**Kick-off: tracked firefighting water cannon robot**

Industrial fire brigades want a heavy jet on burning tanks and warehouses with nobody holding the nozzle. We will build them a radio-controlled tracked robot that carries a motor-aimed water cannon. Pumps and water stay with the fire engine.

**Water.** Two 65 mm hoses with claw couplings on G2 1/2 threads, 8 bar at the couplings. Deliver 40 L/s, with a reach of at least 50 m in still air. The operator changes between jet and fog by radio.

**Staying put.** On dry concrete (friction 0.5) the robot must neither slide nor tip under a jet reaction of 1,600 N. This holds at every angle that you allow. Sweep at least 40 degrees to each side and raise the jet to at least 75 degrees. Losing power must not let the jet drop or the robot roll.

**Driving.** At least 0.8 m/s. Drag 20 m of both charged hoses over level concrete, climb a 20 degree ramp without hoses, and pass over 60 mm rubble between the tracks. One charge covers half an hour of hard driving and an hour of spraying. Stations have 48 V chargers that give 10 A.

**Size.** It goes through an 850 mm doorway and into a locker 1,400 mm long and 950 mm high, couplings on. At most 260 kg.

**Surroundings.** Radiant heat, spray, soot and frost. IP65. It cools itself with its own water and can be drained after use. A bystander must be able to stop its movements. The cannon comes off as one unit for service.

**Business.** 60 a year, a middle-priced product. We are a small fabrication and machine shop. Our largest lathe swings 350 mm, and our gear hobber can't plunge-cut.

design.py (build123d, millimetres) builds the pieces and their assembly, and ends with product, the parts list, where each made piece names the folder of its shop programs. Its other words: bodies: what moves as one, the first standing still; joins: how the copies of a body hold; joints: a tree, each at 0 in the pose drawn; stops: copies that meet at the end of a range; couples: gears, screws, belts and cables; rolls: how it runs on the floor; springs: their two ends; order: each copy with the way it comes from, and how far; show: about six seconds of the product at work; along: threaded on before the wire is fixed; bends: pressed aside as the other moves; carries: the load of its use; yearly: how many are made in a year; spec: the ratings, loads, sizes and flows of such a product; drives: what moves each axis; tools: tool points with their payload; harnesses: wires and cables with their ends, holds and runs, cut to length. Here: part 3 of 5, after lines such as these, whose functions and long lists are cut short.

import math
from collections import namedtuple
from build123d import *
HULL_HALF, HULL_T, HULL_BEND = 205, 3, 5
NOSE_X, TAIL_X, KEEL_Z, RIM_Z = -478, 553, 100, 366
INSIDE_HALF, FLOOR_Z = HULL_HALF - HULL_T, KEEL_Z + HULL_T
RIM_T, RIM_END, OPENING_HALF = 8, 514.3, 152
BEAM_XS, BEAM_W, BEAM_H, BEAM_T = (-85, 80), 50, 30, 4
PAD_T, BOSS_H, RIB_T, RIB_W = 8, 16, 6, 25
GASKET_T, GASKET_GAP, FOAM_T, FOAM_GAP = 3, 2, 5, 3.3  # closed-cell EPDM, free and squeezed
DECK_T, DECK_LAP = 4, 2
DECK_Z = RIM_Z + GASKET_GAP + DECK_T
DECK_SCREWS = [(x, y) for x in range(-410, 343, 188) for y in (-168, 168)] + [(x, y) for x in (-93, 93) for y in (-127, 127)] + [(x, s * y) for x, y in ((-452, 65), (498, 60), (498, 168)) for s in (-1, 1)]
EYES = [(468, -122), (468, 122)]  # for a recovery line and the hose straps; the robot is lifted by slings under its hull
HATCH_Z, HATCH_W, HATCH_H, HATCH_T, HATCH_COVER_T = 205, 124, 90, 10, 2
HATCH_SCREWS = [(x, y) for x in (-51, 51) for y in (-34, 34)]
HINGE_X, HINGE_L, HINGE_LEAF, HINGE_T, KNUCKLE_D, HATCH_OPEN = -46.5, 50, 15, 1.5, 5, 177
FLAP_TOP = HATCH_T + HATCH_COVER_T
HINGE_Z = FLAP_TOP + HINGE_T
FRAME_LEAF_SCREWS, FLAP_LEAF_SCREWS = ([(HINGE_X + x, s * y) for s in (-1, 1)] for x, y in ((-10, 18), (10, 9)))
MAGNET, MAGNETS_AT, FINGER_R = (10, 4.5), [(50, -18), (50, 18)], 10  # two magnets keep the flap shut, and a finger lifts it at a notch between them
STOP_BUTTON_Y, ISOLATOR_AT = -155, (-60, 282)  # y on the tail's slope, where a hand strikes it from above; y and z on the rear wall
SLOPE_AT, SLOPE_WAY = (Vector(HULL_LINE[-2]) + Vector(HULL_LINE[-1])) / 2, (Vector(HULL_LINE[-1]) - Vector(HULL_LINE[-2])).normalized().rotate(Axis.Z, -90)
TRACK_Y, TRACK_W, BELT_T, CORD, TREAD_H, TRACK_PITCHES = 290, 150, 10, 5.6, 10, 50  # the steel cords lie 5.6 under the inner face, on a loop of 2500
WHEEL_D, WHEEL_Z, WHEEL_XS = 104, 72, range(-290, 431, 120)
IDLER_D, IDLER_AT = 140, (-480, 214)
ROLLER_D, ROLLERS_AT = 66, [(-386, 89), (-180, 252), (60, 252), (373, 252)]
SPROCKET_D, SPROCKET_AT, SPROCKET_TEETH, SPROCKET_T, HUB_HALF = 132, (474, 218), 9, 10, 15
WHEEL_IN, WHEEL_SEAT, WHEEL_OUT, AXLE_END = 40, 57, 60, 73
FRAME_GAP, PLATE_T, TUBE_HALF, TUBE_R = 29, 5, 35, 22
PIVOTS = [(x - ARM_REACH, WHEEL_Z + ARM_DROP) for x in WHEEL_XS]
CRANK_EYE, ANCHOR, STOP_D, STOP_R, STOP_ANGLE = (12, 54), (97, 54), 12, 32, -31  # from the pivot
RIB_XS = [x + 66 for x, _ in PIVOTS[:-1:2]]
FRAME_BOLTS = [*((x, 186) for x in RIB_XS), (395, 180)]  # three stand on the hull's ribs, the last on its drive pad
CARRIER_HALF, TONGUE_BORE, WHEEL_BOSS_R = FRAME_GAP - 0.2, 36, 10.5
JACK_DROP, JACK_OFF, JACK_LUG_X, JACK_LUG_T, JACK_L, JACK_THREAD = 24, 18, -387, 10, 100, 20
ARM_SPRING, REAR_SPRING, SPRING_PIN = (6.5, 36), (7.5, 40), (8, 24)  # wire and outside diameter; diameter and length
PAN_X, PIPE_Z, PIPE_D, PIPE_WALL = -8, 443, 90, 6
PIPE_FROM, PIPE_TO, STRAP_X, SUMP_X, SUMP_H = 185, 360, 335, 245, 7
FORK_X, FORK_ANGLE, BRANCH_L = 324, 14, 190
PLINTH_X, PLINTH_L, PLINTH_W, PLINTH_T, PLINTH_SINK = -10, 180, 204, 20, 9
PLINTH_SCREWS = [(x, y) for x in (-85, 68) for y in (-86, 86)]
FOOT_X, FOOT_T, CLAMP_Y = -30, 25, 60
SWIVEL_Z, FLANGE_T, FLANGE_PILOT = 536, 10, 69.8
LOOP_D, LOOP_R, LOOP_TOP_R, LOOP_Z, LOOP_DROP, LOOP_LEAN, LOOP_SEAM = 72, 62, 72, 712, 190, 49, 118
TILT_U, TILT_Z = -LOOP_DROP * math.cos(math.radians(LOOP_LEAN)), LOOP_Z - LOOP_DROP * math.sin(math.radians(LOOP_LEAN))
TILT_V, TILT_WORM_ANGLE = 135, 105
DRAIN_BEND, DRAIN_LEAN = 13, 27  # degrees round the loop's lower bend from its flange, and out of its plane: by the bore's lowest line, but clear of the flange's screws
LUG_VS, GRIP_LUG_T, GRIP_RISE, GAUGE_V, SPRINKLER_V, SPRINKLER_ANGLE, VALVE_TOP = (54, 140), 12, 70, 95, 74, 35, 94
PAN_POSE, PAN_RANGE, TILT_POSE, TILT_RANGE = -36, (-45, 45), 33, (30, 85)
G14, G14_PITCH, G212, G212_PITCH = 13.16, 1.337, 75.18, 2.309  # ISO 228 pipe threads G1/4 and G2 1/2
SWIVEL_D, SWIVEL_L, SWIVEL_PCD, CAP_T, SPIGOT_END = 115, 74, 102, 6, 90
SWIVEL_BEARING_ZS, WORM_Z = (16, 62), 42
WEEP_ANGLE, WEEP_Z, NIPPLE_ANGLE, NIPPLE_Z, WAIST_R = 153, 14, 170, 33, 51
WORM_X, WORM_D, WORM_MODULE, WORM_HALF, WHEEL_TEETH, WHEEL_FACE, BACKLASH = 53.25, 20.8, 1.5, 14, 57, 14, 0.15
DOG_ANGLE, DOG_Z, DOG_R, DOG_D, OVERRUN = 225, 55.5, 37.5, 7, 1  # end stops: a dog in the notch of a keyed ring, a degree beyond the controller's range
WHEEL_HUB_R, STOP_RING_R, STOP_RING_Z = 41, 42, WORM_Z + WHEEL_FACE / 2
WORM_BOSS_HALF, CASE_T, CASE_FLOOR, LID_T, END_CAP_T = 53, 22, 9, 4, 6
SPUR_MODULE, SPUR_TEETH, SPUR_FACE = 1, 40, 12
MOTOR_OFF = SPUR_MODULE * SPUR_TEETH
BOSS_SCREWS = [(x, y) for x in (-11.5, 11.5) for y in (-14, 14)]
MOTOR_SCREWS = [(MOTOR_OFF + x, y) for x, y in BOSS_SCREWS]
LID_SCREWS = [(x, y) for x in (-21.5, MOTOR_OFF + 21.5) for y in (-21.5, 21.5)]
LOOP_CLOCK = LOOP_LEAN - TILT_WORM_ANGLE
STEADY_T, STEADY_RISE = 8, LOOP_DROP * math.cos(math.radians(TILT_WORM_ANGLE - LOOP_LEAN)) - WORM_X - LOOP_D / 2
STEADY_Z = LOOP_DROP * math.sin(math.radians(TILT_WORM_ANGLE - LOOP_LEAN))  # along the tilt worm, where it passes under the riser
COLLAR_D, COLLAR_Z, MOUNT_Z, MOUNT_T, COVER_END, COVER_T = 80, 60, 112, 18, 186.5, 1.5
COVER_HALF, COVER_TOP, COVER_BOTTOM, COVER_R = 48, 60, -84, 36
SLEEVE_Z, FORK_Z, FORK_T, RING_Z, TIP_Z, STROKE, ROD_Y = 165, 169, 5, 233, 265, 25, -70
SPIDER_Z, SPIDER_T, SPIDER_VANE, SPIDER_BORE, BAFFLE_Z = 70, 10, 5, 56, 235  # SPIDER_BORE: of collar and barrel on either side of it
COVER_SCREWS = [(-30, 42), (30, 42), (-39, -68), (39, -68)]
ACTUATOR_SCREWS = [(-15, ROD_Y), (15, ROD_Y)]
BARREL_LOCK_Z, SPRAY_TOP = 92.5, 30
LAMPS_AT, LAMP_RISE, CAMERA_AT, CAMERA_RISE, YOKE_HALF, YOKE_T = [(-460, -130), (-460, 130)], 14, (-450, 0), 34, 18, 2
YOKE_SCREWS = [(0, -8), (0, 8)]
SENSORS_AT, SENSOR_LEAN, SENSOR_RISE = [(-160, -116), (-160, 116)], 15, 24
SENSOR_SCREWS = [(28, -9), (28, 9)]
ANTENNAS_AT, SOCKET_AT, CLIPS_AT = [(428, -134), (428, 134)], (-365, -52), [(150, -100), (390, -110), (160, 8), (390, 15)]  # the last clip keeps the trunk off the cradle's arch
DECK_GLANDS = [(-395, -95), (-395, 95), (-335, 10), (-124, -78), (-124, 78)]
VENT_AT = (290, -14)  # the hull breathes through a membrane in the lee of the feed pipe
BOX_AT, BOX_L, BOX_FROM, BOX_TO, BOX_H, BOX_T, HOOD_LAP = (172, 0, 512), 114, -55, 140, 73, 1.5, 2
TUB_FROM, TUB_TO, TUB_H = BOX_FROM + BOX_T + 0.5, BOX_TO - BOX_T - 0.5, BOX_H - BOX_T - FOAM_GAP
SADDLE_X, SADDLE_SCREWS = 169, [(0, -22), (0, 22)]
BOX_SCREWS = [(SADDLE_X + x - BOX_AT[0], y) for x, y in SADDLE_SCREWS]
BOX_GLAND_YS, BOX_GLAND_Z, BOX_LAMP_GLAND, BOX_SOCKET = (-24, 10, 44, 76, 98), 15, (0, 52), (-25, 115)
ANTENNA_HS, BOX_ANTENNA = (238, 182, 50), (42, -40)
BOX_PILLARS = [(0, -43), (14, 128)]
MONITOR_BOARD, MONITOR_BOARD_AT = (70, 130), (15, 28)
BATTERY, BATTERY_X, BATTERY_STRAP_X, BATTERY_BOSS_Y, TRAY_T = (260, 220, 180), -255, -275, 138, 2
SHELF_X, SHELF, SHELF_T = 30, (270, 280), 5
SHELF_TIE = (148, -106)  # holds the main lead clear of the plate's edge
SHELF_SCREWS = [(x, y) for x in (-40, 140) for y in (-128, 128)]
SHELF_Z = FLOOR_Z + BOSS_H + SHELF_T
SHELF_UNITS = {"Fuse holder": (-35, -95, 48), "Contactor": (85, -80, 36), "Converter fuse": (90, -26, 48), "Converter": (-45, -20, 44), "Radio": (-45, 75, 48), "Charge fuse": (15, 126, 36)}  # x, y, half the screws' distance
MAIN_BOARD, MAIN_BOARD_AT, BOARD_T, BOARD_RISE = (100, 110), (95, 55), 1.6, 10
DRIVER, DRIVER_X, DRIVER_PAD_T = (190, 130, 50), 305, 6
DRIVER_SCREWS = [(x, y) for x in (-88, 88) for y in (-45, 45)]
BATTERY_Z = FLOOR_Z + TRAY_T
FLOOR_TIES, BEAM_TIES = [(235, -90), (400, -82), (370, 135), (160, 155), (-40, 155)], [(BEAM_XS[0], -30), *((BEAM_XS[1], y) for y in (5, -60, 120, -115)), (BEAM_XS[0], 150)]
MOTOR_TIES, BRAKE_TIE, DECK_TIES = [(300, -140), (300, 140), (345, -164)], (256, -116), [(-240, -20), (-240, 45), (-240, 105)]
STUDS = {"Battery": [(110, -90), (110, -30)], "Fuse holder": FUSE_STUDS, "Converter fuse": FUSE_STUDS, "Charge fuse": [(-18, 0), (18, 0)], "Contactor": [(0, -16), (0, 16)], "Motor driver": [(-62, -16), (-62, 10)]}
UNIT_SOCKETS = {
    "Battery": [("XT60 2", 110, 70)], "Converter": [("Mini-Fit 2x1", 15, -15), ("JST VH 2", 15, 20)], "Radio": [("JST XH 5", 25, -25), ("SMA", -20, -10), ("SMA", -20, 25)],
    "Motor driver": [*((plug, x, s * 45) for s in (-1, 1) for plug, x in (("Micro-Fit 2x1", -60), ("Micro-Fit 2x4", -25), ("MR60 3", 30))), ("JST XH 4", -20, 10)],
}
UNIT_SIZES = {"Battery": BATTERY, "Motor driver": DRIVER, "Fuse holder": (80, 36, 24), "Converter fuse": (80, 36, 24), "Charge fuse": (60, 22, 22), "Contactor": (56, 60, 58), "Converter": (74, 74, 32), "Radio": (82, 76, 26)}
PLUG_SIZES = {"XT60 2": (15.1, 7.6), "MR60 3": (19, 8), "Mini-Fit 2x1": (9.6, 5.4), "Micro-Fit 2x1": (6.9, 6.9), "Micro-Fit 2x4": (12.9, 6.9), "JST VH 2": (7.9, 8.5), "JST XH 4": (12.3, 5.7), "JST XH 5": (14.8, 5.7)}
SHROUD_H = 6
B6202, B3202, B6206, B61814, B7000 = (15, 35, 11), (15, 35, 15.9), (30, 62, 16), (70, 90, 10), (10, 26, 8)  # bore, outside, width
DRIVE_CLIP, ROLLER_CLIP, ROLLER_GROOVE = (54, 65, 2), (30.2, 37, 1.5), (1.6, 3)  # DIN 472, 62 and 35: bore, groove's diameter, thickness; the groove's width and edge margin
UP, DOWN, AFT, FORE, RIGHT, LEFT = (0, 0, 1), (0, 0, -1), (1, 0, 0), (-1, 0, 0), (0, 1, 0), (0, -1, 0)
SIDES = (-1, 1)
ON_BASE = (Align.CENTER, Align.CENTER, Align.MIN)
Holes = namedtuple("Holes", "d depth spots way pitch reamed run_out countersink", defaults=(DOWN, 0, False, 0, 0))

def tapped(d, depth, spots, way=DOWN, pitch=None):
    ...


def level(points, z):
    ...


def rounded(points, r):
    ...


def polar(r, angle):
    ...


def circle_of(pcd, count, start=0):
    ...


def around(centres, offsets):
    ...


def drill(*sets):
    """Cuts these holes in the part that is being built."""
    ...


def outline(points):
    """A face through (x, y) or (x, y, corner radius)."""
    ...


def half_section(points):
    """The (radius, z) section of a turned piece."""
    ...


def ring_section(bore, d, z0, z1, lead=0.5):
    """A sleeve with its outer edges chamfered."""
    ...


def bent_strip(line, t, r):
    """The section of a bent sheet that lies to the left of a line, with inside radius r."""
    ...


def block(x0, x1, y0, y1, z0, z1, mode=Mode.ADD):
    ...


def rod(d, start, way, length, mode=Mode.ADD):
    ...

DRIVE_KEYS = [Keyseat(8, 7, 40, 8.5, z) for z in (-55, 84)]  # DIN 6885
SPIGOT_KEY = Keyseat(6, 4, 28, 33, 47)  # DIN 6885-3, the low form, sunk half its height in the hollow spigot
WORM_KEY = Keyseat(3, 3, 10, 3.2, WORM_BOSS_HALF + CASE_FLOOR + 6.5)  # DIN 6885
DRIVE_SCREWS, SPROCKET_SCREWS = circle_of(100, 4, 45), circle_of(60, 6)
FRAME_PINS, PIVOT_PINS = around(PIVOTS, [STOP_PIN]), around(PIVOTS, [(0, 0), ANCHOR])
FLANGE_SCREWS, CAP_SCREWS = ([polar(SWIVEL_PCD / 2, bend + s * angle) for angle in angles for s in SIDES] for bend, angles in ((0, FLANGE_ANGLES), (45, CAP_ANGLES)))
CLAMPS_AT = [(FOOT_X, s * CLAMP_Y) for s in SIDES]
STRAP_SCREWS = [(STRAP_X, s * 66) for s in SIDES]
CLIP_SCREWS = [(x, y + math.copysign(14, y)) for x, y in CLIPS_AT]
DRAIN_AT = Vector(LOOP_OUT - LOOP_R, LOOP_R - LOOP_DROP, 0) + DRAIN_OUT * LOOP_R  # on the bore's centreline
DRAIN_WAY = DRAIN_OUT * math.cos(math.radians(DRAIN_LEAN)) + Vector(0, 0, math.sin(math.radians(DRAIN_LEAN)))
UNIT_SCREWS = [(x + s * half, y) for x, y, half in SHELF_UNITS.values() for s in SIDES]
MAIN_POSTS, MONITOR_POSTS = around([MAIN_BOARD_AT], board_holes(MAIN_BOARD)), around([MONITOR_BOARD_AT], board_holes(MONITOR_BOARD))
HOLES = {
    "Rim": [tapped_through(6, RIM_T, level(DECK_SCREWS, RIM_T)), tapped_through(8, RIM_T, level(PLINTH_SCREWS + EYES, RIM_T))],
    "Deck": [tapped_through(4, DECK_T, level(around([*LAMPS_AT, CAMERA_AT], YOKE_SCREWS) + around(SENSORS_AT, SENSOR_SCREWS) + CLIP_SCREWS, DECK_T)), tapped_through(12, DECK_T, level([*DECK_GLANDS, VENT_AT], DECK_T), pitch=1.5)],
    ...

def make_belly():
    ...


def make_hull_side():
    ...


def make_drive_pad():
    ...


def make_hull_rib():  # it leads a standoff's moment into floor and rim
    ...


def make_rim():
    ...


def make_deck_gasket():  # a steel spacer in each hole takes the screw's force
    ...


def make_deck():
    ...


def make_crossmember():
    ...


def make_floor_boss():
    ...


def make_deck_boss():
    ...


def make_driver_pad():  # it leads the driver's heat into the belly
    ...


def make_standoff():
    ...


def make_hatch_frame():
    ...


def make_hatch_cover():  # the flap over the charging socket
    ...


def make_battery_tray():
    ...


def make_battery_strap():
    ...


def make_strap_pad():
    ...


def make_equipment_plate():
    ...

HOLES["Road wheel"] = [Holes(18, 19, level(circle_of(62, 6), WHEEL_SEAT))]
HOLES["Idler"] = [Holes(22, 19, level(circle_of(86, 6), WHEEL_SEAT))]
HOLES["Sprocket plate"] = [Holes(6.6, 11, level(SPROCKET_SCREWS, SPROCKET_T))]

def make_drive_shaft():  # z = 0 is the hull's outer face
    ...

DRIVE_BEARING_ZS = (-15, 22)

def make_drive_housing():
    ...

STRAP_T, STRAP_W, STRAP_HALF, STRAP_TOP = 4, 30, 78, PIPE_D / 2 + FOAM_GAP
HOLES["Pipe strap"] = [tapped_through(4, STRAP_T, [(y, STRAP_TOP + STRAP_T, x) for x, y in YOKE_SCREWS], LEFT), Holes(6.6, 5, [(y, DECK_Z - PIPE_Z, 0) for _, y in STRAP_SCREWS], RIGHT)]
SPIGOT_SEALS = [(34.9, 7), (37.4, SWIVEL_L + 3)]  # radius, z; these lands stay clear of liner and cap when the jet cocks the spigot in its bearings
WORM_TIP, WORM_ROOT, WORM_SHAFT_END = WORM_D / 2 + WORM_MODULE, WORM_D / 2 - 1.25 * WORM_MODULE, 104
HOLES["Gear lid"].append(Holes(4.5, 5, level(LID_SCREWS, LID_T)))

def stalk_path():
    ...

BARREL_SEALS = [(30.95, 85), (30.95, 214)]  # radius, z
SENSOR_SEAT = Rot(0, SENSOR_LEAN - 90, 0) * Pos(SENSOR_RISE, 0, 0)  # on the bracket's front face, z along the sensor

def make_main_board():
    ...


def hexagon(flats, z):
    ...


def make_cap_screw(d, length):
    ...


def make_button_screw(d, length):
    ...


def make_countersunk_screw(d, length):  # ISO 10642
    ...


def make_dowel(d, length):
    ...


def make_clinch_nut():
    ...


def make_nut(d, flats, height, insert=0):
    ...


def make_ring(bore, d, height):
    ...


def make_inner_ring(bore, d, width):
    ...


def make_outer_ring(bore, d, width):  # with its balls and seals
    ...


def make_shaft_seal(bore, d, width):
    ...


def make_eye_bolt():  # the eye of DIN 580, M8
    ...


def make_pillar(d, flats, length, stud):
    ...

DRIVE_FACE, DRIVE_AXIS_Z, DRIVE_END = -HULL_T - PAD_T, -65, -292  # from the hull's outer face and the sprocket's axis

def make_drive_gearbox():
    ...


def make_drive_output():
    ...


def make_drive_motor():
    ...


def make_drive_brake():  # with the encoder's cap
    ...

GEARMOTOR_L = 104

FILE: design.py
def make_actuator():
    with BuildPart() as body:
        block(-22, 22, -22, 22, -32, 0)
        chamfer(body.edges().filter_by(Axis.Z), 3)
        revolve(half_section([(0, 10), (8.9, 10), (8.9, -32), (22, -32), (22, -36), (21, -36), (21, -96), (22, -96), (22, -GEARMOTOR_L, 2), (0, -GEARMOTOR_L)]))
        rod(12.1, (0, 0, 10), DOWN, 25 + STROKE, Mode.SUBTRACT)
        drill(*HOLES["Actuator"])
    return body.part


def make_actuator_rod():
    with BuildPart() as ram:
        revolve(ring_section(0, 12, -15, FORK_Z - MOUNT_Z))
        drill(*HOLES["Actuator rod"])
    return ram.part


def make_handwheel():
    with BuildPart() as wheel:
        revolve(half_section([(0, 0), (10, 0), (10, 18), (14, 24), (14, 34), (0, 34)]))
        with Locations((0, 0, 30)):
            Torus(43, 7)
            Box(18, 84, 7)
        with Locations((0, 6, 37)):  # folded handle
            Cylinder(6.5, 56, rotation=(90, 0, 0))
        rod(10.05, (0, 0, 0), UP, 22, Mode.SUBTRACT)
        rod(5, (10, 0, 10), FORE, 7, Mode.SUBTRACT)
    return wheel.part


def make_lamp():  # its pivot is the origin, it shines toward -x
    with BuildPart() as lamp:
        extrude(Plane.XZ * outline([(-26, 10, 3), (28, 10, 22), (28, 70, 22), (-26, 70, 3)]), 36, both=True)
        fillet(lamp.faces().filter_by(Axis.Y).edges(), 2.5)
        for y in range(-24, 25, 8):  # cooling fins
            block(12, 30, y - 2, y + 2, 8, 76, Mode.SUBTRACT)
        for s in SIDES:  # sunk side panels behind the bezel
            extrude(Plane.XZ.offset(s * 36) * outline([(-14, 17, 2), (21, 17, 15), (21, 63, 15), (-14, 63, 2)]), 1.5, both=True, mode=Mode.SUBTRACT)
        extrude(Plane.YZ.offset(-26) * outline(rounded([(-37.5, 9.5), (37.5, 9.5), (37.5, 71), (-37.5, 71)], 6)), 7)  # bezel
        block(-26, -22, -27, 27, 18, 62, Mode.SUBTRACT)
        for y, z in around([(0, 40)], [(a * 30.5, b * 20) for a in SIDES for b in (-1, 0, 1)]):  # bezel screws
            rod(4, (-26, y, z), FORE, 1.5)
        block(-9, 9, -YOKE_HALF, YOKE_HALF, -8, 12)
        drill(*HOLES["Lamp"])
    return lamp.part


def make_lamp_lens():
    with BuildPart() as lens:
        block(-25, -22, -27, 27, 18, 62)
        with Locations(*[(-24, y, z) for y in (-17.5, 0, 17.5) for z in (29.5, 50.5)]):
            Cone(8, 3, 2, rotation=(0, 90, 0), mode=Mode.SUBTRACT)
    return lens.part


def make_camera():
    with BuildPart() as camera:
        extrude(Plane.YZ.offset(-42) * outline([(-30, 11, 14), (30, 11, 14), (30, 67, 14), (-30, 67, 14)]), 100)
        extrude(Plane.YZ.offset(-54) * bent_strip([(32, 36), (32, 69), (-32, 69), (-32, 36)], 2.5, 13.5), 116)  # sun shield
        rod(46, (-42, 0, 39), AFT, 3, Mode.SUBTRACT)
        block(-9, 9, -YOKE_HALF, YOKE_HALF, -8, 13)
        drill(*HOLES["Camera"])
    return camera.part


def make_camera_window():
    with BuildPart() as window:
        rod(46, (-41, 0, 39), AFT, 2)
        rod(16, (-43, 0, 39), AFT, 2)
        for y, z in circle_of(32, 4, 45):
            rod(8, (-42, y, 39 + z), AFT, 1)
    return window.part


def make_heat_sensor():
    with BuildPart() as sensor:
        revolve(half_section([(0, -8), (6, -8), (6, 0), (11.5, 0), (11.5, 47), (10.5, 48), (8, 48), (8, 45), (0, 45)]))
    return sensor.part


def make_antenna(height):
    with BuildPart() as antenna:
        revolve(half_section([(0, -14), (6, -14), (6, 0), (10, 0), (10, 6), (7, 9), (7, 26), (6, 28), (6, height - 10), (6.8, height - 10), (6.8, height, 2), (0, height)]))
    return antenna.part


def hinge_leaf(s, z, knuckles, gaps, screws):
    """A leaf at height z on side s of the pin; knuckles and gaps are spans along the pin."""
    with BuildPart() as leaf:
        block(*sorted((HINGE_X, HINGE_X + s * HINGE_LEAF)), -HINGE_L / 2, HINGE_L / 2, z, z + HINGE_T)
        for y0, y1 in gaps:
            block(HINGE_X - 3, HINGE_X + 3, y0, y1, z, z + HINGE_T, Mode.SUBTRACT)
        for y0, y1 in knuckles:
            rod(KNUCKLE_D, (HINGE_X, y0, HINGE_Z), RIGHT, y1 - y0)
        rod(2 if s < 0 else 2.1, (HINGE_X, -HINGE_L / 2, HINGE_Z), RIGHT, HINGE_L, Mode.ADD if s < 0 else Mode.SUBTRACT)
        drill(Holes(3.4, HINGE_T, level(screws, z + HINGE_T)))
    return leaf.part


def make_frame_leaf():  # with the pin
    return hinge_leaf(-1, HATCH_T, [(-HINGE_L / 2, -9), (9, HINGE_L / 2)], [(-9, 9)], FRAME_LEAF_SCREWS)


def make_flap_leaf():
    return hinge_leaf(1, FLAP_TOP, [(-8.9, 8.9)], [(-HINGE_L / 2, -8.9), (8.9, HINGE_L / 2)], FLAP_LEAF_SCREWS)


def make_panel_socket():
    with BuildPart() as socket:
        revolve(half_section([(0, -14), (10, -14), (10, 0), (13, 0), (13, 2), (9, 2), (9, 8), (0, 8)]))
    return socket.part


def make_socket_cap():  # its strap is left out
    with BuildPart() as cap:
        revolve(half_section([(9, 2), (12, 2), (12, 9.5), (0, 9.5), (0, 8), (9, 8)]))
    return cap.part


def make_angled_plug():  # the cable leaves toward +x
    with BuildPart() as plug:
        revolve(half_section([(9, 2), (12, 2), (12, 27, 6), (0, 27), (0, 8), (9, 8)]))
        rod(17, (0, 0, 17), AFT, 30)
    return plug.part


STOP_STEM, STOP_BACK, STOP_POLES = 24, 52, (-13, 0, 13)  # behind the wall; across the block


def make_stop_button():
    with BuildPart() as button:
        revolve(half_section([(0, -STOP_STEM), (10.5, -STOP_STEM), (10.5, -16), (10, -16), (10, -13), (11, -13), (11, 0), (14.75, 0), (14.75, 11), (9, 11), (9, 20), (20, 20), (20, 39, 10), (0, 39)]))
    return button.part


def make_contact_block():  # the four fingers of its collar snap into the groove of the button's stem, behind the nut
    with BuildPart() as contacts:
        revolve(half_section([(10.5, -22), (12, -22), (12, -14), (10.8, -14), (10.05, -15.5), (10.05, -16), (10.5, -16)]))
        with PolarLocations(11, 4):
            Box(6, 8, 2 * STOP_STEM, mode=Mode.SUBTRACT)
        block(-20, 20, -16, 16, -STOP_BACK, -22)
        for a, b in zip(STOP_POLES, STOP_POLES[1:]):
            block((a + b - 1) / 2, (a + b + 1) / 2, -16, 16, -STOP_BACK, -28, Mode.SUBTRACT)
        rod(21, (0, 0, -STOP_STEM), UP, 3, Mode.SUBTRACT)
    return contacts.part


def make_isolator():  # it goes in from behind the wall
    with BuildPart() as switch:
        revolve(half_section([(0, -44), (27, -44), (27, -HULL_T), (11, -HULL_T), (11, 12), (0, 12)]))
        block(-3, 3, -10, 10, 12, 34)
        for s in SIDES:
            rod(6, (s * 14, 0, -44), DOWN, 12)
    return switch.part


def add_terminals(name):
    top = UNIT_SIZES[name][2]
    for x, y in STUDS.get(name, []):
        rod(6, (x, y, top), UP, 12)
        extrude(Pos(x, y, 0) * hexagon(10, top + 4.5), 5)
    for plug, x, y in UNIT_SOCKETS.get(name, []):
        if plug == "SMA":
            rod(6.3, (x, y, top), UP, SHROUD_H)
        else:
            for wall, mode in ((1.3, Mode.ADD), (0.2, Mode.SUBTRACT)):
                a, b = (size / 2 + wall for size in PLUG_SIZES[plug])
                block(x - a, x + a, y - b, y + b, top - 3, top + SHROUD_H, mode)


def make_battery():
    with BuildPart() as battery:
        Box(*BATTERY, align=ON_BASE)
        fillet(battery.edges(), 5)
        for x in (-85, 50):  # recessed carrying handles
            block(x - 32, x + 32, -55, 55, BATTERY[2] - 36, BATTERY[2], Mode.SUBTRACT)
            rod(16, (x, -55, BATTERY[2] - 9), RIGHT, 110)
        add_terminals("Battery")
    return battery.part


def flanged_unit(name):
    """A case on a base with two screw ears."""
    half = SHELF_UNITS[name][2]
    with BuildPart() as unit:
        Box(*UNIT_SIZES[name], align=ON_BASE)
        fillet(unit.edges().filter_by(Axis.Z), 4)
        Box(2 * half + 12, 20, 3, align=ON_BASE)
        add_terminals(name)
        drill(Holes(4.5, 3, [(s * half, 0, 3) for s in SIDES]))
    return unit.part


def make_fuse_holder():
    return flanged_unit("Fuse holder")


def make_converter_fuse():
    return flanged_unit("Converter fuse")


def make_charge_fuse():
    return flanged_unit("Charge fuse")


def make_contactor():
    return flanged_unit("Contactor")


def make_converter():
    return flanged_unit("Converter")


def make_radio():
    return flanged_unit("Radio")


def make_motor_driver():
    with BuildPart() as driver:
        Box(DRIVER[0], DRIVER[1], 5, align=ON_BASE)
        Box(DRIVER[0] - 34, DRIVER[1], DRIVER[2], align=ON_BASE)
        add_terminals("Motor driver")
        drill(Holes(5.5, 5, level(DRIVER_SCREWS, 5)))
    return driver.part


TIE_MOUNT_H, SADDLE_H = 6, 4.5


def make_saddle_band(d):
    with BuildPart() as strap:
        add(make_ring(d, d + 2.4, 5))
        block(d / 2, d / 2 + SADDLE_H, -3, 3, -1.5, 6.5)
        block(d / 2 + 1.2, d / 2 + 3, -3, 3, 0, 5, Mode.SUBTRACT)
    return strap.part


def make_tie_mount():  # the bundle lies along x
    with BuildPart() as mount:
        Box(28, 28, 2, align=ON_BASE)
        Box(12, 8, TIE_MOUNT_H, align=ON_BASE)
        block(-3, 3, -4, 4, 2, 4.3, Mode.SUBTRACT)
    return mount.part


def make_check_valve_nut():
    with BuildPart() as nut:
        revolve(half_section([(G212 / 2, 20), (43, 20), (45, 22), (45, 40), (43, 42), (29, 42), (29, 38), (G212 / 2, 38)]))
    return nut.part


def make_check_valve():  # its two flaps stand open
    with BuildPart() as valve:
        revolve(half_section([(29, 42), (41, 42), (41, 50), (38.5, 52), (38.5, 76), (G212 / 2, 76), (G212 / 2, 92), (29, 92)]))
        block(-30, 30, -3, 3, 50, 76)
    return valve.part

def make_coupling():  # 65 mm claw coupling, GB 12514
    with BuildPart() as coupling:
        revolve(half_section([(G212 / 2, 77), (42, 77), (42, 92), (46, 98), (46, 108), (43, 110), (43, 116), (48, 120), (48, 134), (29, 134), (29, 92), (G212 / 2, 92)]))
        for angle in (20, 200):  # claws
            revolve(Rot(0, 0, angle) * half_section([(46, 122), (53, 124), (53, 152), (44, 152), (44, 146), (48, 146), (48, 134), (46, 134)]), revolution_arc=45)
    return coupling.part


def make_hose_claw():
    with BuildPart() as claw:
        revolve(half_section([(29, 134), (44, 134), (44, 158), (41, 164), (29, 164)]))
        for angle in (15, 195):  # ramps under the claws
            revolve(Rot(0, 0, angle) * half_section([(43, 134), (47.8, 134), (47.8, 146), (43, 146)]), revolution_arc=55)
    return claw.part


def make_hose_tail():
    with BuildPart() as tail:
        revolve(half_section([(29, 164), (36, 164), (36, 190), (44, 202), (48, 204), (48, 214), (50, 214), (50, 222), (42, 228), (29, 228)]))
    return tail.part


def make_hose_guard():  # a rubber bumper round the tail's collar
    with BuildPart() as guard:
        revolve(half_section([(44, 202), (54, 202, 3), (54, 214, 3), (48, 214), (48, 204)]))
    return guard.part


def make_hose_end():  # it sags toward +x
    with BuildPart() as hose:
        with BuildSketch(Plane.XY.offset(228)):
            Circle(37)
            Circle(32.5, mode=Mode.SUBTRACT)
        revolve(axis=Axis((80, 0, 228), RIGHT), revolution_arc=24)
        extrude(hose.faces().filter_by(GeomType.PLANE).sort_by(Axis.Z)[-1], 85)
    return hose.part


def make_sprinkler_valve():
    with BuildPart() as valve:
        rod(G14, (0, 0, 40), UP, 10)
        extrude(hexagon(22, 50), VALVE_TOP - 50)
        rod(10, (0, -11, 78), LEFT, 24)  # plunger tube and its nut
        rod(15, (0, -35, 78), LEFT, 3)
        rod(8, (0, 0, 40), UP, 54, Mode.SUBTRACT)
        rod(G14, (0, 0, VALVE_TOP), DOWN, 12, Mode.SUBTRACT)
    return valve.part


COIL = Pos(0, -23, 78) * Rot(0, SPRINKLER_ANGLE + 8, 0) * Pos(2, 0, 14)


def make_valve_coil():
    with BuildPart() as coil:
        with Locations(COIL):
            Box(24, 24, 50)
        fillet(coil.edges(), 2)
        rod(10, (0, -11, 78), LEFT, 24, Mode.SUBTRACT)
    return coil.part


def make_gauge():
    with BuildPart() as gauge:
        rod(G14, (0, 0, 0), DOWN, 11)
        extrude(hexagon(17, 0), 8)
        revolve(half_section([(0, 8), (20, 8), (20, 26), (21.5, 26), (21.5, 31), (18.5, 31), (18.5, 29), (0, 29)]))
    return gauge.part


def make_drain_plug():
    with BuildPart() as plug:
        rod(G14, (0, 0, 0), DOWN, 10)
        Cylinder(9, 3, align=ON_BASE)
        extrude(hexagon(13, 3), 6)
    return plug.part


def make_drain_valve():  # its spring opens it when the pressure falls, and it empties junction, feed pipe and riser; drawn shut
    with BuildPart() as valve:
        rod(G14, (0, 0, 0), DOWN, 10)
        Cylinder(9, 2, align=ON_BASE)
        extrude(hexagon(17, 2), 10)
        rod(6, (0, 0, 12), DOWN, 8, Mode.SUBTRACT)
    return valve.part


HOLES.update({
    "Drive gearbox": [tapped(8, 16, level(DRIVE_SCREWS, DRIVE_FACE))],
    **dict.fromkeys(("Pan gearhead", "Tilt gearhead"), [tapped(4, 10, level(BOSS_SCREWS, 0))]),
    "Actuator": [tapped(5, 10, [(x, y - ROD_Y, 0) for x, y in ACTUATOR_SCREWS])],
    "Actuator rod": [tapped(5, 10, [(0, 0, FORK_Z - MOUNT_Z)])],
    **dict.fromkeys(("Lamp", "Camera"), [tapped(5, 10, [(0, s * YOKE_HALF, 0)], (0, -s, 0)) for s in SIDES]),
})


# ======== Where the copies stand

UPRIGHT, FLIP = Rot(90, 0, 0), Rot(180, 0, 0)


def frame(origin, x_dir, z_dir):
    return Plane(origin, x_dir=x_dir, z_dir=z_dir).location


def on_track(s, at, off=0, way=1):
    """On side s, at (x, z) and off outboard of the track's middle; z points outboard, or inboard with way -1."""
    return Pos(at[0], s * (TRACK_Y + off), at[1]) * Rot(-90 * s * way, 0, 0)


def plate_at(y, t, at=(0, 0)):
    return Pos(at[0], y + t / 2, at[1]) * UPRIGHT


def on(base, points, z=0, turn=Location()):
    return [base * Pos(x, y, z) * turn for x, y in points]


def singles(centres, off=0):
    return [on_track(s, at, off) for s in SIDES for at in centres]


def twins(centres, off=0):
    return [on_track(s, at, way * off, way) for s in SIDES for at in centres for way in SIDES]


WHEELS_AT = [(x, WHEEL_Z) for x in WHEEL_XS]
HUBS_AT = [*WHEELS_AT, IDLER_AT]
AXLES_AT = [*HUBS_AT, *ROLLERS_AT]
WHEEL_BEARINGS = [on_track(s, at, way * ((CARRIER_HALF if at == IDLER_AT else TUBE_HALF) - B6202[2]), way) for s in SIDES for at in HUBS_AT for way in SIDES]
FLOOR, SHELF_TOP, DECK = Pos(0, 0, FLOOR_Z), Pos(0, 0, SHELF_Z), Pos(0, 0, DECK_Z)
TAIL = frame((TAIL_X, 0, 0), RIGHT, AFT)
HATCH, STOP_BUTTON = TAIL * Pos(0, HATCH_Z, 0), frame((SLOPE_AT.X, STOP_BUTTON_Y, SLOPE_AT.Y), RIGHT, (SLOPE_WAY.X, 0, SLOPE_WAY.Y))
DRIVES = singles([SPROCKET_AT], HULL_HALF - TRACK_Y)
CRANKS, JACK_Z = around(PIVOTS, [CRANK_EYE]), IDLER_AT[1] - JACK_DROP
TURRET = Pos(PAN_X, 0, 0) * Rot(0, 0, PAN_POSE)
LOOP_TOP = TURRET * Pos(0, 0, LOOP_Z)
SWIVELS = [Pos(PAN_X, 0, SWIVEL_Z), TURRET * Pos(TILT_U, TILT_V, TILT_Z) * UPRIGHT * Rot(0, 0, TILT_WORM_ANGLE)]
FLANGES = [at * Rot(0, 0, clock) for at, clock in zip(SWIVELS, (0, LOOP_CLOCK))]
WORMS = [at * frame((WORM_X, 0, WORM_Z), FORE, LEFT) for at in SWIVELS]
CASES = [at * frame((WORM_X, -WORM_BOSS_HALF, WORM_Z), AFT, LEFT) for at in SWIVELS]
WORM_CAPS = [at * frame((WORM_X, WORM_BOSS_HALF, WORM_Z), AFT, RIGHT) for at in SWIVELS]
MOTORS = [at * Pos(MOTOR_OFF, 0, 0) for at in CASES]
MOTOR_SHAFTS = [at * Rot(0, 0, 180 / SPUR_TEETH) for at in MOTORS]
HAND_ENDS = [at * Pos(0, 0, WORM_SHAFT_END - 21) for at in WORMS]
NOZZLE = TURRET * Pos(TILT_U, 0, TILT_Z) * Rot(0, TILT_POSE, 0) * frame((0, 0, 0), LEFT, FORE)
ACTUATOR = NOZZLE * Pos(0, ROD_Y, MOUNT_Z)
SPRINKLER = LOOP_TOP * Pos(0, SPRINKLER_V, 0) * Rot(0, 90 - SPRINKLER_ANGLE, 0)
STALK = SPRINKLER * Pos(0, 0, VALVE_TOP - 10) * Rot(0, SPRINKLER_ANGLE - 90, 0)
SPRAY_HEAD, SUMP = STALK * Pos(stalk_path() @ 1) * Pos(0, 0, -10), Pos(SUMP_X, 0, PIPE_Z - PIPE_D / 2) * FLIP
LOOP = LOOP_TOP * Rot(0, 90 - LOOP_LEAN, 0) * frame((0, 0, 0), RIGHT, AFT)
DRAIN = LOOP * frame(DRAIN_AT, (*polar(1, DRAIN_BEND), 0), DRAIN_WAY)
INLETS = [Pos(FORK_X, 0, PIPE_Z) * Rot(0, 0, s * FORK_ANGLE) * frame((BRANCH_L, 0, 0), DOWN, AFT) for s in SIDES]
BOX = Pos(BOX_AT)
YOKES = [*on(DECK, LAMPS_AT), Pos(STRAP_X, 0, PIPE_Z + STRAP_TOP + STRAP_T) * Rot(0, 0, 180), *on(DECK, [CAMERA_AT])]
YOKE_PIVOTS = [at * Pos(0, 0, rise) for at, rise in zip(YOKES, (LAMP_RISE, LAMP_RISE, LAMP_RISE, CAMERA_RISE))]
SENSORS = on(DECK, SENSORS_AT, 0, SENSOR_SEAT)
SOCKETS = [*on(DECK, [SOCKET_AT]), *on(BOX, [BOX_SOCKET], 0, Rot(0, 180, 0)), HATCH]
BOX_GLANDS = [*(BOX * frame((-BOX_L / 2, y, BOX_GLAND_Z), RIGHT, FORE) for y in BOX_GLAND_YS), BOX * frame((BOX_L / 2, *BOX_LAMP_GLAND), RIGHT, AFT)]
BATTERY_BOSSES = [(BATTERY_STRAP_X, s * BATTERY_BOSS_Y) for s in SIDES]
DRIVER_BASE = FLOOR * Pos(DRIVER_X, 0, DRIVER_PAD_T)


def across_pipe(x):
    return frame((x, 0, PIPE_Z), RIGHT, AFT)


def each(bases, z=0, points=((0, 0),), turn=Location()):
    return [at for base in bases for at in on(base, points, z, turn)]


AT = {
    "Belly": [UPRIGHT],
    "Hull side": [plate_at(s * (HULL_HALF - HULL_T / 2), HULL_T) for s in SIDES],
    "Drive pad": [plate_at(s * (INSIDE_HALF - PAD_T / 2), PAD_T) for s in SIDES],
    "Hull rib": [frame((x, s * INSIDE_HALF, FLOOR_Z), (0, -s, 0), (-s, 0, 0)) for s in SIDES for x in RIB_XS],
    "Rim": [Pos(0, 0, RIM_Z - RIM_T)],
    "Crossmember": [Pos(x, 0, RIM_Z - RIM_T) * UPRIGHT for x in BEAM_XS],
    "Floor boss": on(FLOOR, SHELF_SCREWS + BATTERY_BOSSES),
    "Standoff": singles(FRAME_BOLTS, HULL_HALF - TRACK_Y),
    "Battery tray": [FLOOR * Pos(BATTERY_X, 0, 0) * UPRIGHT],
    "Driver pad": each([DRIVER_BASE], -DRIVER_PAD_T),
    "Hatch frame": [HATCH],
    "Hatch cover": each([HATCH], HATCH_T),
    "Hatch screw": on(HATCH, HATCH_SCREWS, HATCH_T - 0.22),
    "Frame leaf": [HATCH],
    "Flap leaf": [HATCH],
    "Hinge screw": on(HATCH, FRAME_LEAF_SCREWS, HATCH_T + HINGE_T) + on(HATCH, FLAP_LEAF_SCREWS, HINGE_Z),
    "Hatch magnet": on(HATCH, MAGNETS_AT, HATCH_T - MAGNET[1]),
    "Hatch nut": on(HATCH, HATCH_SCREWS, -HULL_T, FLIP),
    "Deck gasket": [Pos(0, 0, RIM_Z)],
    "Gasket spacer": on(Pos(0, 0, RIM_Z), DECK_SCREWS + PLINTH_SCREWS + EYES),
    "Deck": each([DECK], -DECK_T),
    "Deck boss": on(DECK, STRAP_SCREWS, -DECK_T),
    "Sealing washer": on(DECK, DECK_SCREWS) + on(BOX, BOX_SCREWS, BOX_T),
    "Deck screw": on(DECK, DECK_SCREWS, 1),
    "Eye bolt": on(DECK, EYES),
    "Battery": [FLOOR * Pos(BATTERY_X, 0, TRAY_T)],
    "Battery strap": [frame((BATTERY_STRAP_X, 0, FLOOR_Z), RIGHT, AFT)],
    "Strap pad": [Pos(STRAP_X, 0, PIPE_Z + STRAP_TOP - FOAM_T), *(Pos(BATTERY_STRAP_X, s * 55, BATTERY_Z + BATTERY[2] + FOAM_GAP - FOAM_T) for s in SIDES)],
    "Equipment plate": each([SHELF_TOP], -SHELF_T),
    "Boss screw": on(SHELF_TOP, SHELF_SCREWS) + on(FLOOR, BATTERY_BOSSES, BOSS_H + TRAY_T),
    "Fuse holder": on(SHELF_TOP, [SHELF_UNITS["Fuse holder"][:2]]),
    "Converter fuse": on(SHELF_TOP, [SHELF_UNITS["Converter fuse"][:2]]),
    "Charge fuse": on(SHELF_TOP, [SHELF_UNITS["Charge fuse"][:2]]),
    "Contactor": on(SHELF_TOP, [SHELF_UNITS["Contactor"][:2]]),
    "Converter": on(SHELF_TOP, [SHELF_UNITS["Converter"][:2]]),
    "Radio": on(SHELF_TOP, [SHELF_UNITS["Radio"][:2]]),
    "Unit screw": on(SHELF_TOP, UNIT_SCREWS, 3),
    "Board pillar": on(SHELF_TOP, MAIN_POSTS),
    "Main board": on(SHELF_TOP, [MAIN_BOARD_AT], BOARD_RISE),
    "Board screw": on(SHELF_TOP, MAIN_POSTS, BOARD_RISE + BOARD_T) + on(BOX, MONITOR_POSTS, BOARD_RISE + BOARD_T),
    "Motor driver": [DRIVER_BASE],
    "Driver screw": on(DRIVER_BASE, DRIVER_SCREWS, 5),
    "Tie mount": on(FLOOR, FLOOR_TIES) + on(Pos(0, 0, SPROCKET_AT[1]), MOTOR_TIES, 55) + on(Pos(0, 0, RIM_Z), BEAM_TIES, -RIM_T - BEAM_H, FLIP) + on(DECK, DECK_TIES, -DECK_T, Rot(0, 0, 90) * FLIP)
                 + on(Pos(0, 0, SPROCKET_AT[1]), [BRAKE_TIE], 55, Rot(0, 0, -60)) + on(SHELF_TOP, [SHELF_TIE]),
    "Stop button": [STOP_BUTTON],
    "Contact block": [STOP_BUTTON],
    "Isolator": on(TAIL, [ISOLATOR_AT]),
    "Switch nut": each([STOP_BUTTON], -HULL_T, turn=FLIP) + on(TAIL, [ISOLATOR_AT]),
    "Panel socket": SOCKETS[:2],
    "Charge socket": SOCKETS[2:],
    "Socket nut": [at * Pos(0, 0, -t) * FLIP for at, t in zip(SOCKETS, (DECK_T, BOX_T, HULL_T))],
    "Socket cap": SOCKETS[2:],
    "Angled plug": SOCKETS[:2],
    "Drive gearbox": DRIVES,
    "Drive output": DRIVES,
    "Drive motor": DRIVES,
    "Drive brake": DRIVES,
    "Drive housing": DRIVES,
    "Drive shaft": DRIVES,
    "Drive seal": each(DRIVES, 41),
    "Drive bearing inner": [at * Pos(0, 0, z) for at in DRIVES for z in DRIVE_BEARING_ZS],
    "Drive bearing outer": [at * Pos(0, 0, z) for at in DRIVES for z in DRIVE_BEARING_ZS],
    "Drive key": [at * Pos(0, 0, key.z) for at in DRIVES for key in DRIVE_KEYS],
    "Bearing sleeve": each(DRIVES, 0),
    "Bore circlip": each(DRIVES, -17.1),
    "Housing seal": each(DRIVES, 1),
    "Drive washer": each(DRIVES, 10, DRIVE_SCREWS),
    "Drive screw": each(DRIVES, 11, DRIVE_SCREWS),
    "Sprocket hub": singles([SPROCKET_AT]),
    "Sprocket plate": [plate_at(s * (TRACK_Y + way * (HUB_HALF + SPROCKET_T / 2)), SPROCKET_T, SPROCKET_AT) for s in SIDES for way in SIDES],
    "Sprocket screw": each(twins([SPROCKET_AT], HUB_HALF + SPROCKET_T), 0, SPROCKET_SCREWS),
    "Hub washer": singles([SPROCKET_AT], 28),
    "Hub screw": singles([SPROCKET_AT], 32),
    "Inner plate": [plate_at(s * (TRACK_Y - FRAME_GAP - PLATE_T / 2), PLATE_T) for s in SIDES],
    "Outer plate": [plate_at(s * (TRACK_Y + FRAME_GAP + PLATE_T / 2), PLATE_T) for s in SIDES],
    "Frame spacer": singles(FRAME_BOLTS),
    "Frame bolt": singles(FRAME_BOLTS, FRAME_GAP + PLATE_T),
    "Pivot pin": singles(PIVOT_PINS),
    "Pivot screw": singles(PIVOT_PINS, FRAME_GAP + PLATE_T),
    "Frame pin": singles(FRAME_PINS),
    "Pin screw": singles(FRAME_PINS, FRAME_GAP + PLATE_T),
    "Arm": [plate_at(s * TRACK_Y, 0, at) for s in SIDES for at in PIVOTS],
    "Pivot tube": singles(PIVOTS),
    "Bearing tube": singles(WHEELS_AT),
    "Arm bush": twins(PIVOTS, FRAME_GAP - 1.2),
    "Arm spring": [Pos(x, s * TRACK_Y, z) for s in SIDES for x, z in CRANKS[:-1]],
    "Rear spring": [Pos(x, s * TRACK_Y, z) for s in SIDES for x, z in CRANKS[-1:]],
    "Spring pin": singles(CRANKS, -SPRING_PIN[1] / 2),
    "Wheel bearing inner": WHEEL_BEARINGS,
    "Wheel bearing outer": WHEEL_BEARINGS,
    "Wheel axle": singles(WHEELS_AT),
    "Idler axle": singles([IDLER_AT]),
    "Roller axle": singles(ROLLERS_AT),
    "Roller collar": twins(ROLLERS_AT),
    "Roller bearing inner": twins(ROLLERS_AT, WHEEL_SEAT - B3202[2]),
    "Roller bearing outer": twins(ROLLERS_AT, WHEEL_SEAT - B3202[2]),
    "Roller circlip": twins(ROLLERS_AT, WHEEL_SEAT - B3202[2] - ROLLER_CLIP[2]),
    "Road wheel": twins(WHEELS_AT),
    "Idler": twins([IDLER_AT]),
    "Roller": twins(ROLLERS_AT),
    "Wheel washer": twins(AXLES_AT, WHEEL_SEAT),
    "Wheel nut": twins(AXLES_AT, WHEEL_SEAT + 4),
    "Idler carrier": [plate_at(s * TRACK_Y, 0, IDLER_AT) for s in SIDES],
    "Jack lug": [frame((JACK_LUG_X + JACK_LUG_T / 2, s * (TRACK_Y + FRAME_GAP), JACK_Z), UP, (s, 0, 0)) for s in SIDES],
    "Jack screw": [frame((JACK_LUG_X, s * (TRACK_Y + JACK_OFF), JACK_Z), UP, FORE) for s in SIDES],
    "Jack nut": [frame((JACK_LUG_X + JACK_LUG_T, s * (TRACK_Y + JACK_OFF), JACK_Z), RIGHT, AFT) for s in SIDES],
    "Track": [plate_at(s * TRACK_Y, 0) for s in SIDES],
    "Plinth": [DECK],
    "Plinth screw": on(DECK, PLINTH_SCREWS, PLINTH_T - PLINTH_SINK),
    "Foot": each([DECK], PLINTH_T),
    "Clamp screw": on(DECK, CLAMPS_AT, PLINTH_T + FOOT_T),
    "Base elbow": [Pos(PAN_X, 0, PIPE_Z) * UPRIGHT],
    "Feed pipe": [across_pipe(PIPE_FROM)],
    "Drain boss": [SUMP],
    "Drain valve": each([SUMP], SUMP_H),
    "Pipe band": [across_pipe(PIPE_FROM + 7)],
    "Junction": [Pos(FORK_X, 0, PIPE_Z)],
    "Inlet nipple": INLETS,
    "Check valve nut": INLETS,
    "Check valve": INLETS,
    "Coupling": INLETS,
    "Hose claw": INLETS,
    "Hose tail": INLETS,
    "Hose guard": INLETS,
    "Hose end": INLETS,
    "Pipe cradle": [across_pipe(STRAP_X)],
    "Pipe strap": [across_pipe(STRAP_X)],
    "Strap screw": on(DECK, STRAP_SCREWS, STRAP_T),
    "Box saddle": [across_pipe(SADDLE_X)],
    "Base flange": FLANGES[:1],
    "Swivel flange": FLANGES[1:],
    "Flange screw": each(FLANGES, -FLANGE_T, FLANGE_SCREWS, FLIP),
    "Swivel housing": SWIVELS,
    "Seal liner": SWIVELS,
    "Grease nipple": [at * Rot(0, 0, NIPPLE_ANGLE) * frame((WAIST_R, 0, NIPPLE_Z), UP, AFT) for at in SWIVELS],
    "Face seal": each(SWIVELS, 1),
    "Dog screw": [at * Rot(0, 0, DOG_ANGLE) * frame((DOG_R + 20, 0, DOG_Z), UP, AFT) for at in SWIVELS],
    "Swivel cap": each(SWIVELS, SWIVEL_L),
    "Cap screw": each(SWIVELS, SWIVEL_L + CAP_T, CAP_SCREWS),
    "Spigot": SWIVELS,
    "Swivel bearing inner": [at * Pos(0, 0, z) for at in SWIVELS for z in SWIVEL_BEARING_ZS],
    "Swivel bearing outer": [at * Pos(0, 0, z) for at in SWIVELS for z in SWIVEL_BEARING_ZS],
    "Circlip": each(SWIVELS, SWIVEL_BEARING_ZS[0] - 2.5),
    "Water seal": each(SWIVELS, SPIGOT_SEALS[0][1]),
    "Dirt seal": each(SWIVELS, SPIGOT_SEALS[1][1]),
    "Spigot key": each(SWIVELS, SPIGOT_KEY.z),
    "Worm wheel": each(SWIVELS, WORM_Z),
    "Pan stop ring": each(SWIVELS[:1], STOP_RING_Z),
    "Tilt stop ring": each(SWIVELS[1:], STOP_RING_Z),
    "Worm": WORMS,
    "Worm bearing inner": [at * turn * Pos(0, 0, WORM_BOSS_HALF + 2 - B7000[2]) for at in WORMS for turn in (FLIP, Location())],
    "Worm bearing outer": [at * turn * Pos(0, 0, WORM_BOSS_HALF + 2 - B7000[2]) for at in WORMS for turn in (FLIP, Location())],
    "Worm key": each(WORMS, WORM_KEY.z),
    "Worm cap": WORM_CAPS,
    "Worm cap screw": each(WORM_CAPS, END_CAP_T, BOSS_SCREWS),
    "Gear case": CASES,
    "Case screw": each(CASES, CASE_FLOOR - 4.5, BOSS_SCREWS + MOTOR_SCREWS),
    "Spur gear": [at for worm, shaft in zip(WORMS, MOTOR_SHAFTS) for at in each([worm * Pos(0, 0, WORM_BOSS_HALF), shaft], CASE_FLOOR + 0.5)],
    "Gear lid": each(CASES, CASE_T),
    "Lid seal": each(CASES, CASE_T),
    "Lid screw": each(CASES, CASE_T + LID_T, LID_SCREWS),
    "Pan gearhead": MOTORS[:1],
    "Pan motor": MOTORS[:1],
    "Pan motor shaft": MOTOR_SHAFTS[:1],
    "Tilt gearhead": MOTORS[1:],
    "Tilt motor": MOTORS[1:],
    "Tilt motor shaft": MOTOR_SHAFTS[1:],
    "Handwheel": HAND_ENDS[:1],
    "Override shaft": HAND_ENDS[1:],
    "Set screw": [at * frame((10, 0, 10), UP, AFT) for at in HAND_ENDS],
    "Riser": [LOOP_TOP * frame((0, 0, 0), RIGHT, AFT)],
    "Loop": [LOOP],
    "Riser band": [TURRET * Pos(0, 0, LOOP_Z - LOOP_R - 2) * Rot(0, 0, 115), LOOP_TOP * frame((0, 111.5, 0), (-0.6, 0, -0.8), RIGHT)],
    "Collar band": [NOZZLE * Pos(0, 0, COLLAR_Z + 3.5) * Rot(0, 0, 40)],
    "Drain plug": each([DRAIN], 50),
    "Steady": each(WORMS[1:], STEADY_Z - STEADY_T / 2),
    "Grip lug": [LOOP_TOP * plate_at(v, GRIP_LUG_T) for v in LUG_VS],
    "Grip": [LOOP_TOP * frame((0, v + s * GRIP_LUG_T / 2, GRIP_RISE), AFT, (0, s, 0)) for s, v in zip(SIDES, LUG_VS)],
    "Gauge": [LOOP_TOP * Pos(0, GAUGE_V, 42)],
    "Sprinkler boss": [SPRINKLER, DRAIN],
    "Sprinkler valve": [SPRINKLER],
    "Valve coil": [SPRINKLER],
    "Stalk": [STALK],
    "Stalk nut": each([SPRINKLER], VALVE_TOP),  # it locks the stalk upright
    "Spray head": [SPRAY_HEAD],
    "Spray deflector": each([SPRAY_HEAD], SPRAY_TOP),
    "Deflector screw": each([SPRAY_HEAD], SPRAY_TOP + 2),
    "Outlet elbow": [NOZZLE * frame((0, 0, 0), FORE, RIGHT)],
    "Outlet collar": [NOZZLE],
    "Spider cushion": each([NOZZLE], SPIDER_Z - 1),
    "Spider": each([NOZZLE], SPIDER_Z),
    "Stem": [NOZZLE],
    "Stem nut": each([NOZZLE], SPIDER_Z, turn=FLIP),
    "Baffle": [NOZZLE],
    "Barrel": [NOZZLE],
    "Barrel seal": [NOZZLE * Pos(0, 0, z) for _, z in BARREL_SEALS],
    "Barrel lock": [NOZZLE * frame((BARREL_SEALS[0][0] + 10, 0, BARREL_LOCK_Z), UP, AFT)],
    "Sleeve": [NOZZLE],
    "Spray ring": [NOZZLE],
    "Sleeve fork": each([NOZZLE], FORK_Z),
    "Fork screw": on(NOZZLE, [(0, ROD_Y)], FORK_Z + FORK_T),
    "Actuator mount": each([NOZZLE], MOUNT_Z),
    "Mount screw": [NOZZLE * frame((COVER_HALF + 2, 0, MOUNT_Z + MOUNT_T / 2), UP, AFT)],
    "Actuator": [ACTUATOR],
    "Actuator rod": [ACTUATOR],
    "Actuator screw": on(NOZZLE, ACTUATOR_SCREWS, MOUNT_Z + MOUNT_T),
    "Cover band": each([NOZZLE], MOUNT_Z + MOUNT_T),
    "Cover face": each([NOZZLE], MOUNT_Z + MOUNT_T),
    "Cover pillar": on(NOZZLE, COVER_SCREWS, MOUNT_Z + MOUNT_T),
    "Cover screw": on(NOZZLE, COVER_SCREWS, COVER_END),
    "Box base": [BOX],
    "Box end": [BOX * plate_at(y, BOX_T) for y in (TUB_FROM + 1.5 * BOX_T, TUB_TO - 1.5 * BOX_T)],
    "Box gasket": each([BOX], BOX_H - BOX_T - FOAM_T),
    "Box hood": [BOX],
    "Saddle screw": on(BOX, BOX_SCREWS, BOX_T + 1),
    "Box pillar": on(BOX, BOX_PILLARS, BOX_T),
    "Pillar washer": on(BOX, BOX_PILLARS, 0, FLIP) + on(BOX, BOX_PILLARS, BOX_H),
    "Pillar screw": on(BOX, BOX_PILLARS, -0.8, FLIP) + on(BOX, BOX_PILLARS, BOX_H + 0.8),
    "Clinch standoff": on(BOX, MONITOR_POSTS),
    "Monitor board": on(BOX, [MONITOR_BOARD_AT], BOARD_RISE),
    "Box gland": [BOX_GLANDS[0], *BOX_GLANDS[3:]],
    "Motor gland": BOX_GLANDS[1:3],
    "Deck gland": on(DECK, DECK_GLANDS, -DECK_T, FLIP),
    "Hull vent": on(DECK, [VENT_AT]),
    "Thin nut": each(BOX_GLANDS, -BOX_T, turn=FLIP) + each(SENSORS, -YOKE_T, turn=FLIP) + on(DECK, ANTENNAS_AT, -DECK_T, FLIP) + on(BOX, [BOX_ANTENNA], BOX_H - BOX_T, FLIP),
    "Lamp bracket": YOKES[:3],
    "Camera bracket": YOKES[3:],
    "Sensor bracket": on(DECK, SENSORS_AT),
    "Bracket screw": each(YOKES, YOKE_T, YOKE_SCREWS) + on(DECK, around(SENSORS_AT, SENSOR_SCREWS), YOKE_T) + on(DECK, CLIP_SCREWS, 1.6),
    "Yoke screw": [at * frame((0, s * (YOKE_HALF + YOKE_T), 0), AFT, (0, s, 0)) for at in YOKE_PIVOTS for s in SIDES],
    "Lamp": YOKE_PIVOTS[:3],
    "Lamp lens": YOKE_PIVOTS[:3],
    "Camera": YOKE_PIVOTS[3:],
    "Camera window": YOKE_PIVOTS[3:],
    "Heat sensor": SENSORS,
    "Control antenna": on(DECK, ANTENNAS_AT[:1]),
    "Video antenna": on(DECK, ANTENNAS_AT[1:]),
    "Box antenna": on(BOX, [BOX_ANTENNA], BOX_H),
    "Cable clip": [DECK * Pos(x, y, 0) * Rot(0, 0, math.copysign(90, y)) for x, y in CLIPS_AT],
}


def copies(name, piece):
    return [place * piece for place in AT[name]]


if __name__ == "__main__":
    assembly = Compound(children=[
        *copies("Belly", make_belly()),  # Belly
        *copies("Hull side", make_hull_side()),  # Hull side
        *copies("Drive pad", make_drive_pad()),  # Drive pad
        *copies("Hull rib", make_hull_rib()),  # Hull rib
        *copies("Rim", make_rim()),  # Rim
        *copies("Crossmember", make_crossmember()),  # Crossmember
        *copies("Floor boss", make_floor_boss()),  # Floor boss
        *copies("Standoff", make_standoff()),  # Standoff
        *copies("Battery tray", make_battery_tray()),  # Battery tray
        *copies("Driver pad", make_driver_pad()),  # Driver pad
        *copies("Hatch frame", make_hatch_frame()),  # Hatch frame
        *copies("Hatch cover", make_hatch_cover()),  # Hatch cover
        *copies("Hatch screw", make_countersunk_screw(4, 20)),  # Hatch screw
        *copies("Frame leaf", make_frame_leaf()),  # Frame leaf
        *copies("Flap leaf", make_flap_leaf()),  # Flap leaf
        *copies("Hinge screw", make_button_screw(3, 8)),  # Hinge screw
        *copies("Hatch magnet", make_dowel(*MAGNET)),  # Hatch magnet
        *copies("Hatch nut", make_clinch_nut()),  # Hatch nut
        *copies("Deck gasket", make_deck_gasket()),  # Deck gasket
        *copies("Gasket spacer", make_ring(9, 16, GASKET_GAP)),  # Gasket spacer

        *copies("Deck", make_deck()),  # Deck
        *copies("Deck boss", make_deck_boss()),  # Deck boss
        *copies("Sealing washer", make_ring(6.7, 11, 1)),  # Sealing washer
        *copies("Deck screw", make_button_screw(6, 16)),  # Deck screw
        *copies("Eye bolt", make_eye_bolt()),  # Eye bolt
        *copies("Battery", make_battery()),  # Battery
        *copies("Battery strap", make_battery_strap()),  # Battery strap
        *copies("Strap pad", make_strap_pad()),  # Strap pad
        *copies("Equipment plate", make_equipment_plate()),  # Equipment plate
        *copies("Boss screw", make_cap_screw(6, 16)),  # Boss screw
        *copies("Fuse holder", make_fuse_holder()),  # Fuse holder
        *copies("Converter fuse", make_converter_fuse()),  # Converter fuse
        *copies("Charge fuse", make_charge_fuse()),  # Charge fuse
        *copies("Contactor", make_contactor()),  # Contactor
        *copies("Converter", make_converter()),  # Converter
        *copies("Radio", make_radio()),  # Radio
        *copies("Unit screw", make_cap_screw(4, 8)),  # Unit screw
        *copies("Board pillar", make_pillar(3, 5.5, BOARD_RISE, 6)),  # Board pillar
        *copies("Main board", make_main_board()),  # Main board
        *copies("Board screw", make_cap_screw(3, 6)),  # Board screw
        *copies("Motor driver", make_motor_driver()),  # Motor driver
        *copies("Driver screw", make_cap_screw(5, 10)),  # Driver screw
        *copies("Tie mount", make_tie_mount()),  # Tie mount
        *copies("Stop button", make_stop_button()),  # Stop button
        *copies("Contact block", make_contact_block()),  # Contact block
        *copies("Isolator", make_isolator()),  # Isolator
        *copies("Switch nut", make_nut(22, 27, 5)),  # Switch nut
        *copies("Panel socket", make_panel_socket()),  # Panel socket
        *copies("Charge socket", make_panel_socket()),  # Charge socket
        *copies("Socket nut", make_nut(20, 24, 4)),  # Socket nut
        *copies("Socket cap", make_socket_cap()),  # Socket cap
        *copies("Angled plug", make_angled_plug()),  # Angled plug
        *copies("Drive gearbox", make_drive_gearbox()),  # Drive gearbox
        *copies("Drive output", make_drive_output()),  # Drive output
        *copies("Drive motor", make_drive_motor()),  # Drive motor
        *copies("Drive brake", make_drive_brake()),  # Drive brake
        *copies("Drive housing", make_drive_housing()),  # Drive housing
        *copies("Drive shaft", make_drive_shaft()),  # Drive shaft
        *copies("Drive seal", make_shaft_seal(30, 47, 7)),  # Drive seal
        *copies("Drive bearing inner", make_inner_ring(*B6206)),  # Drive bearing inner
        *copies("Drive bearing outer", make_outer_ring(*B6206)),  # Drive bearing outer
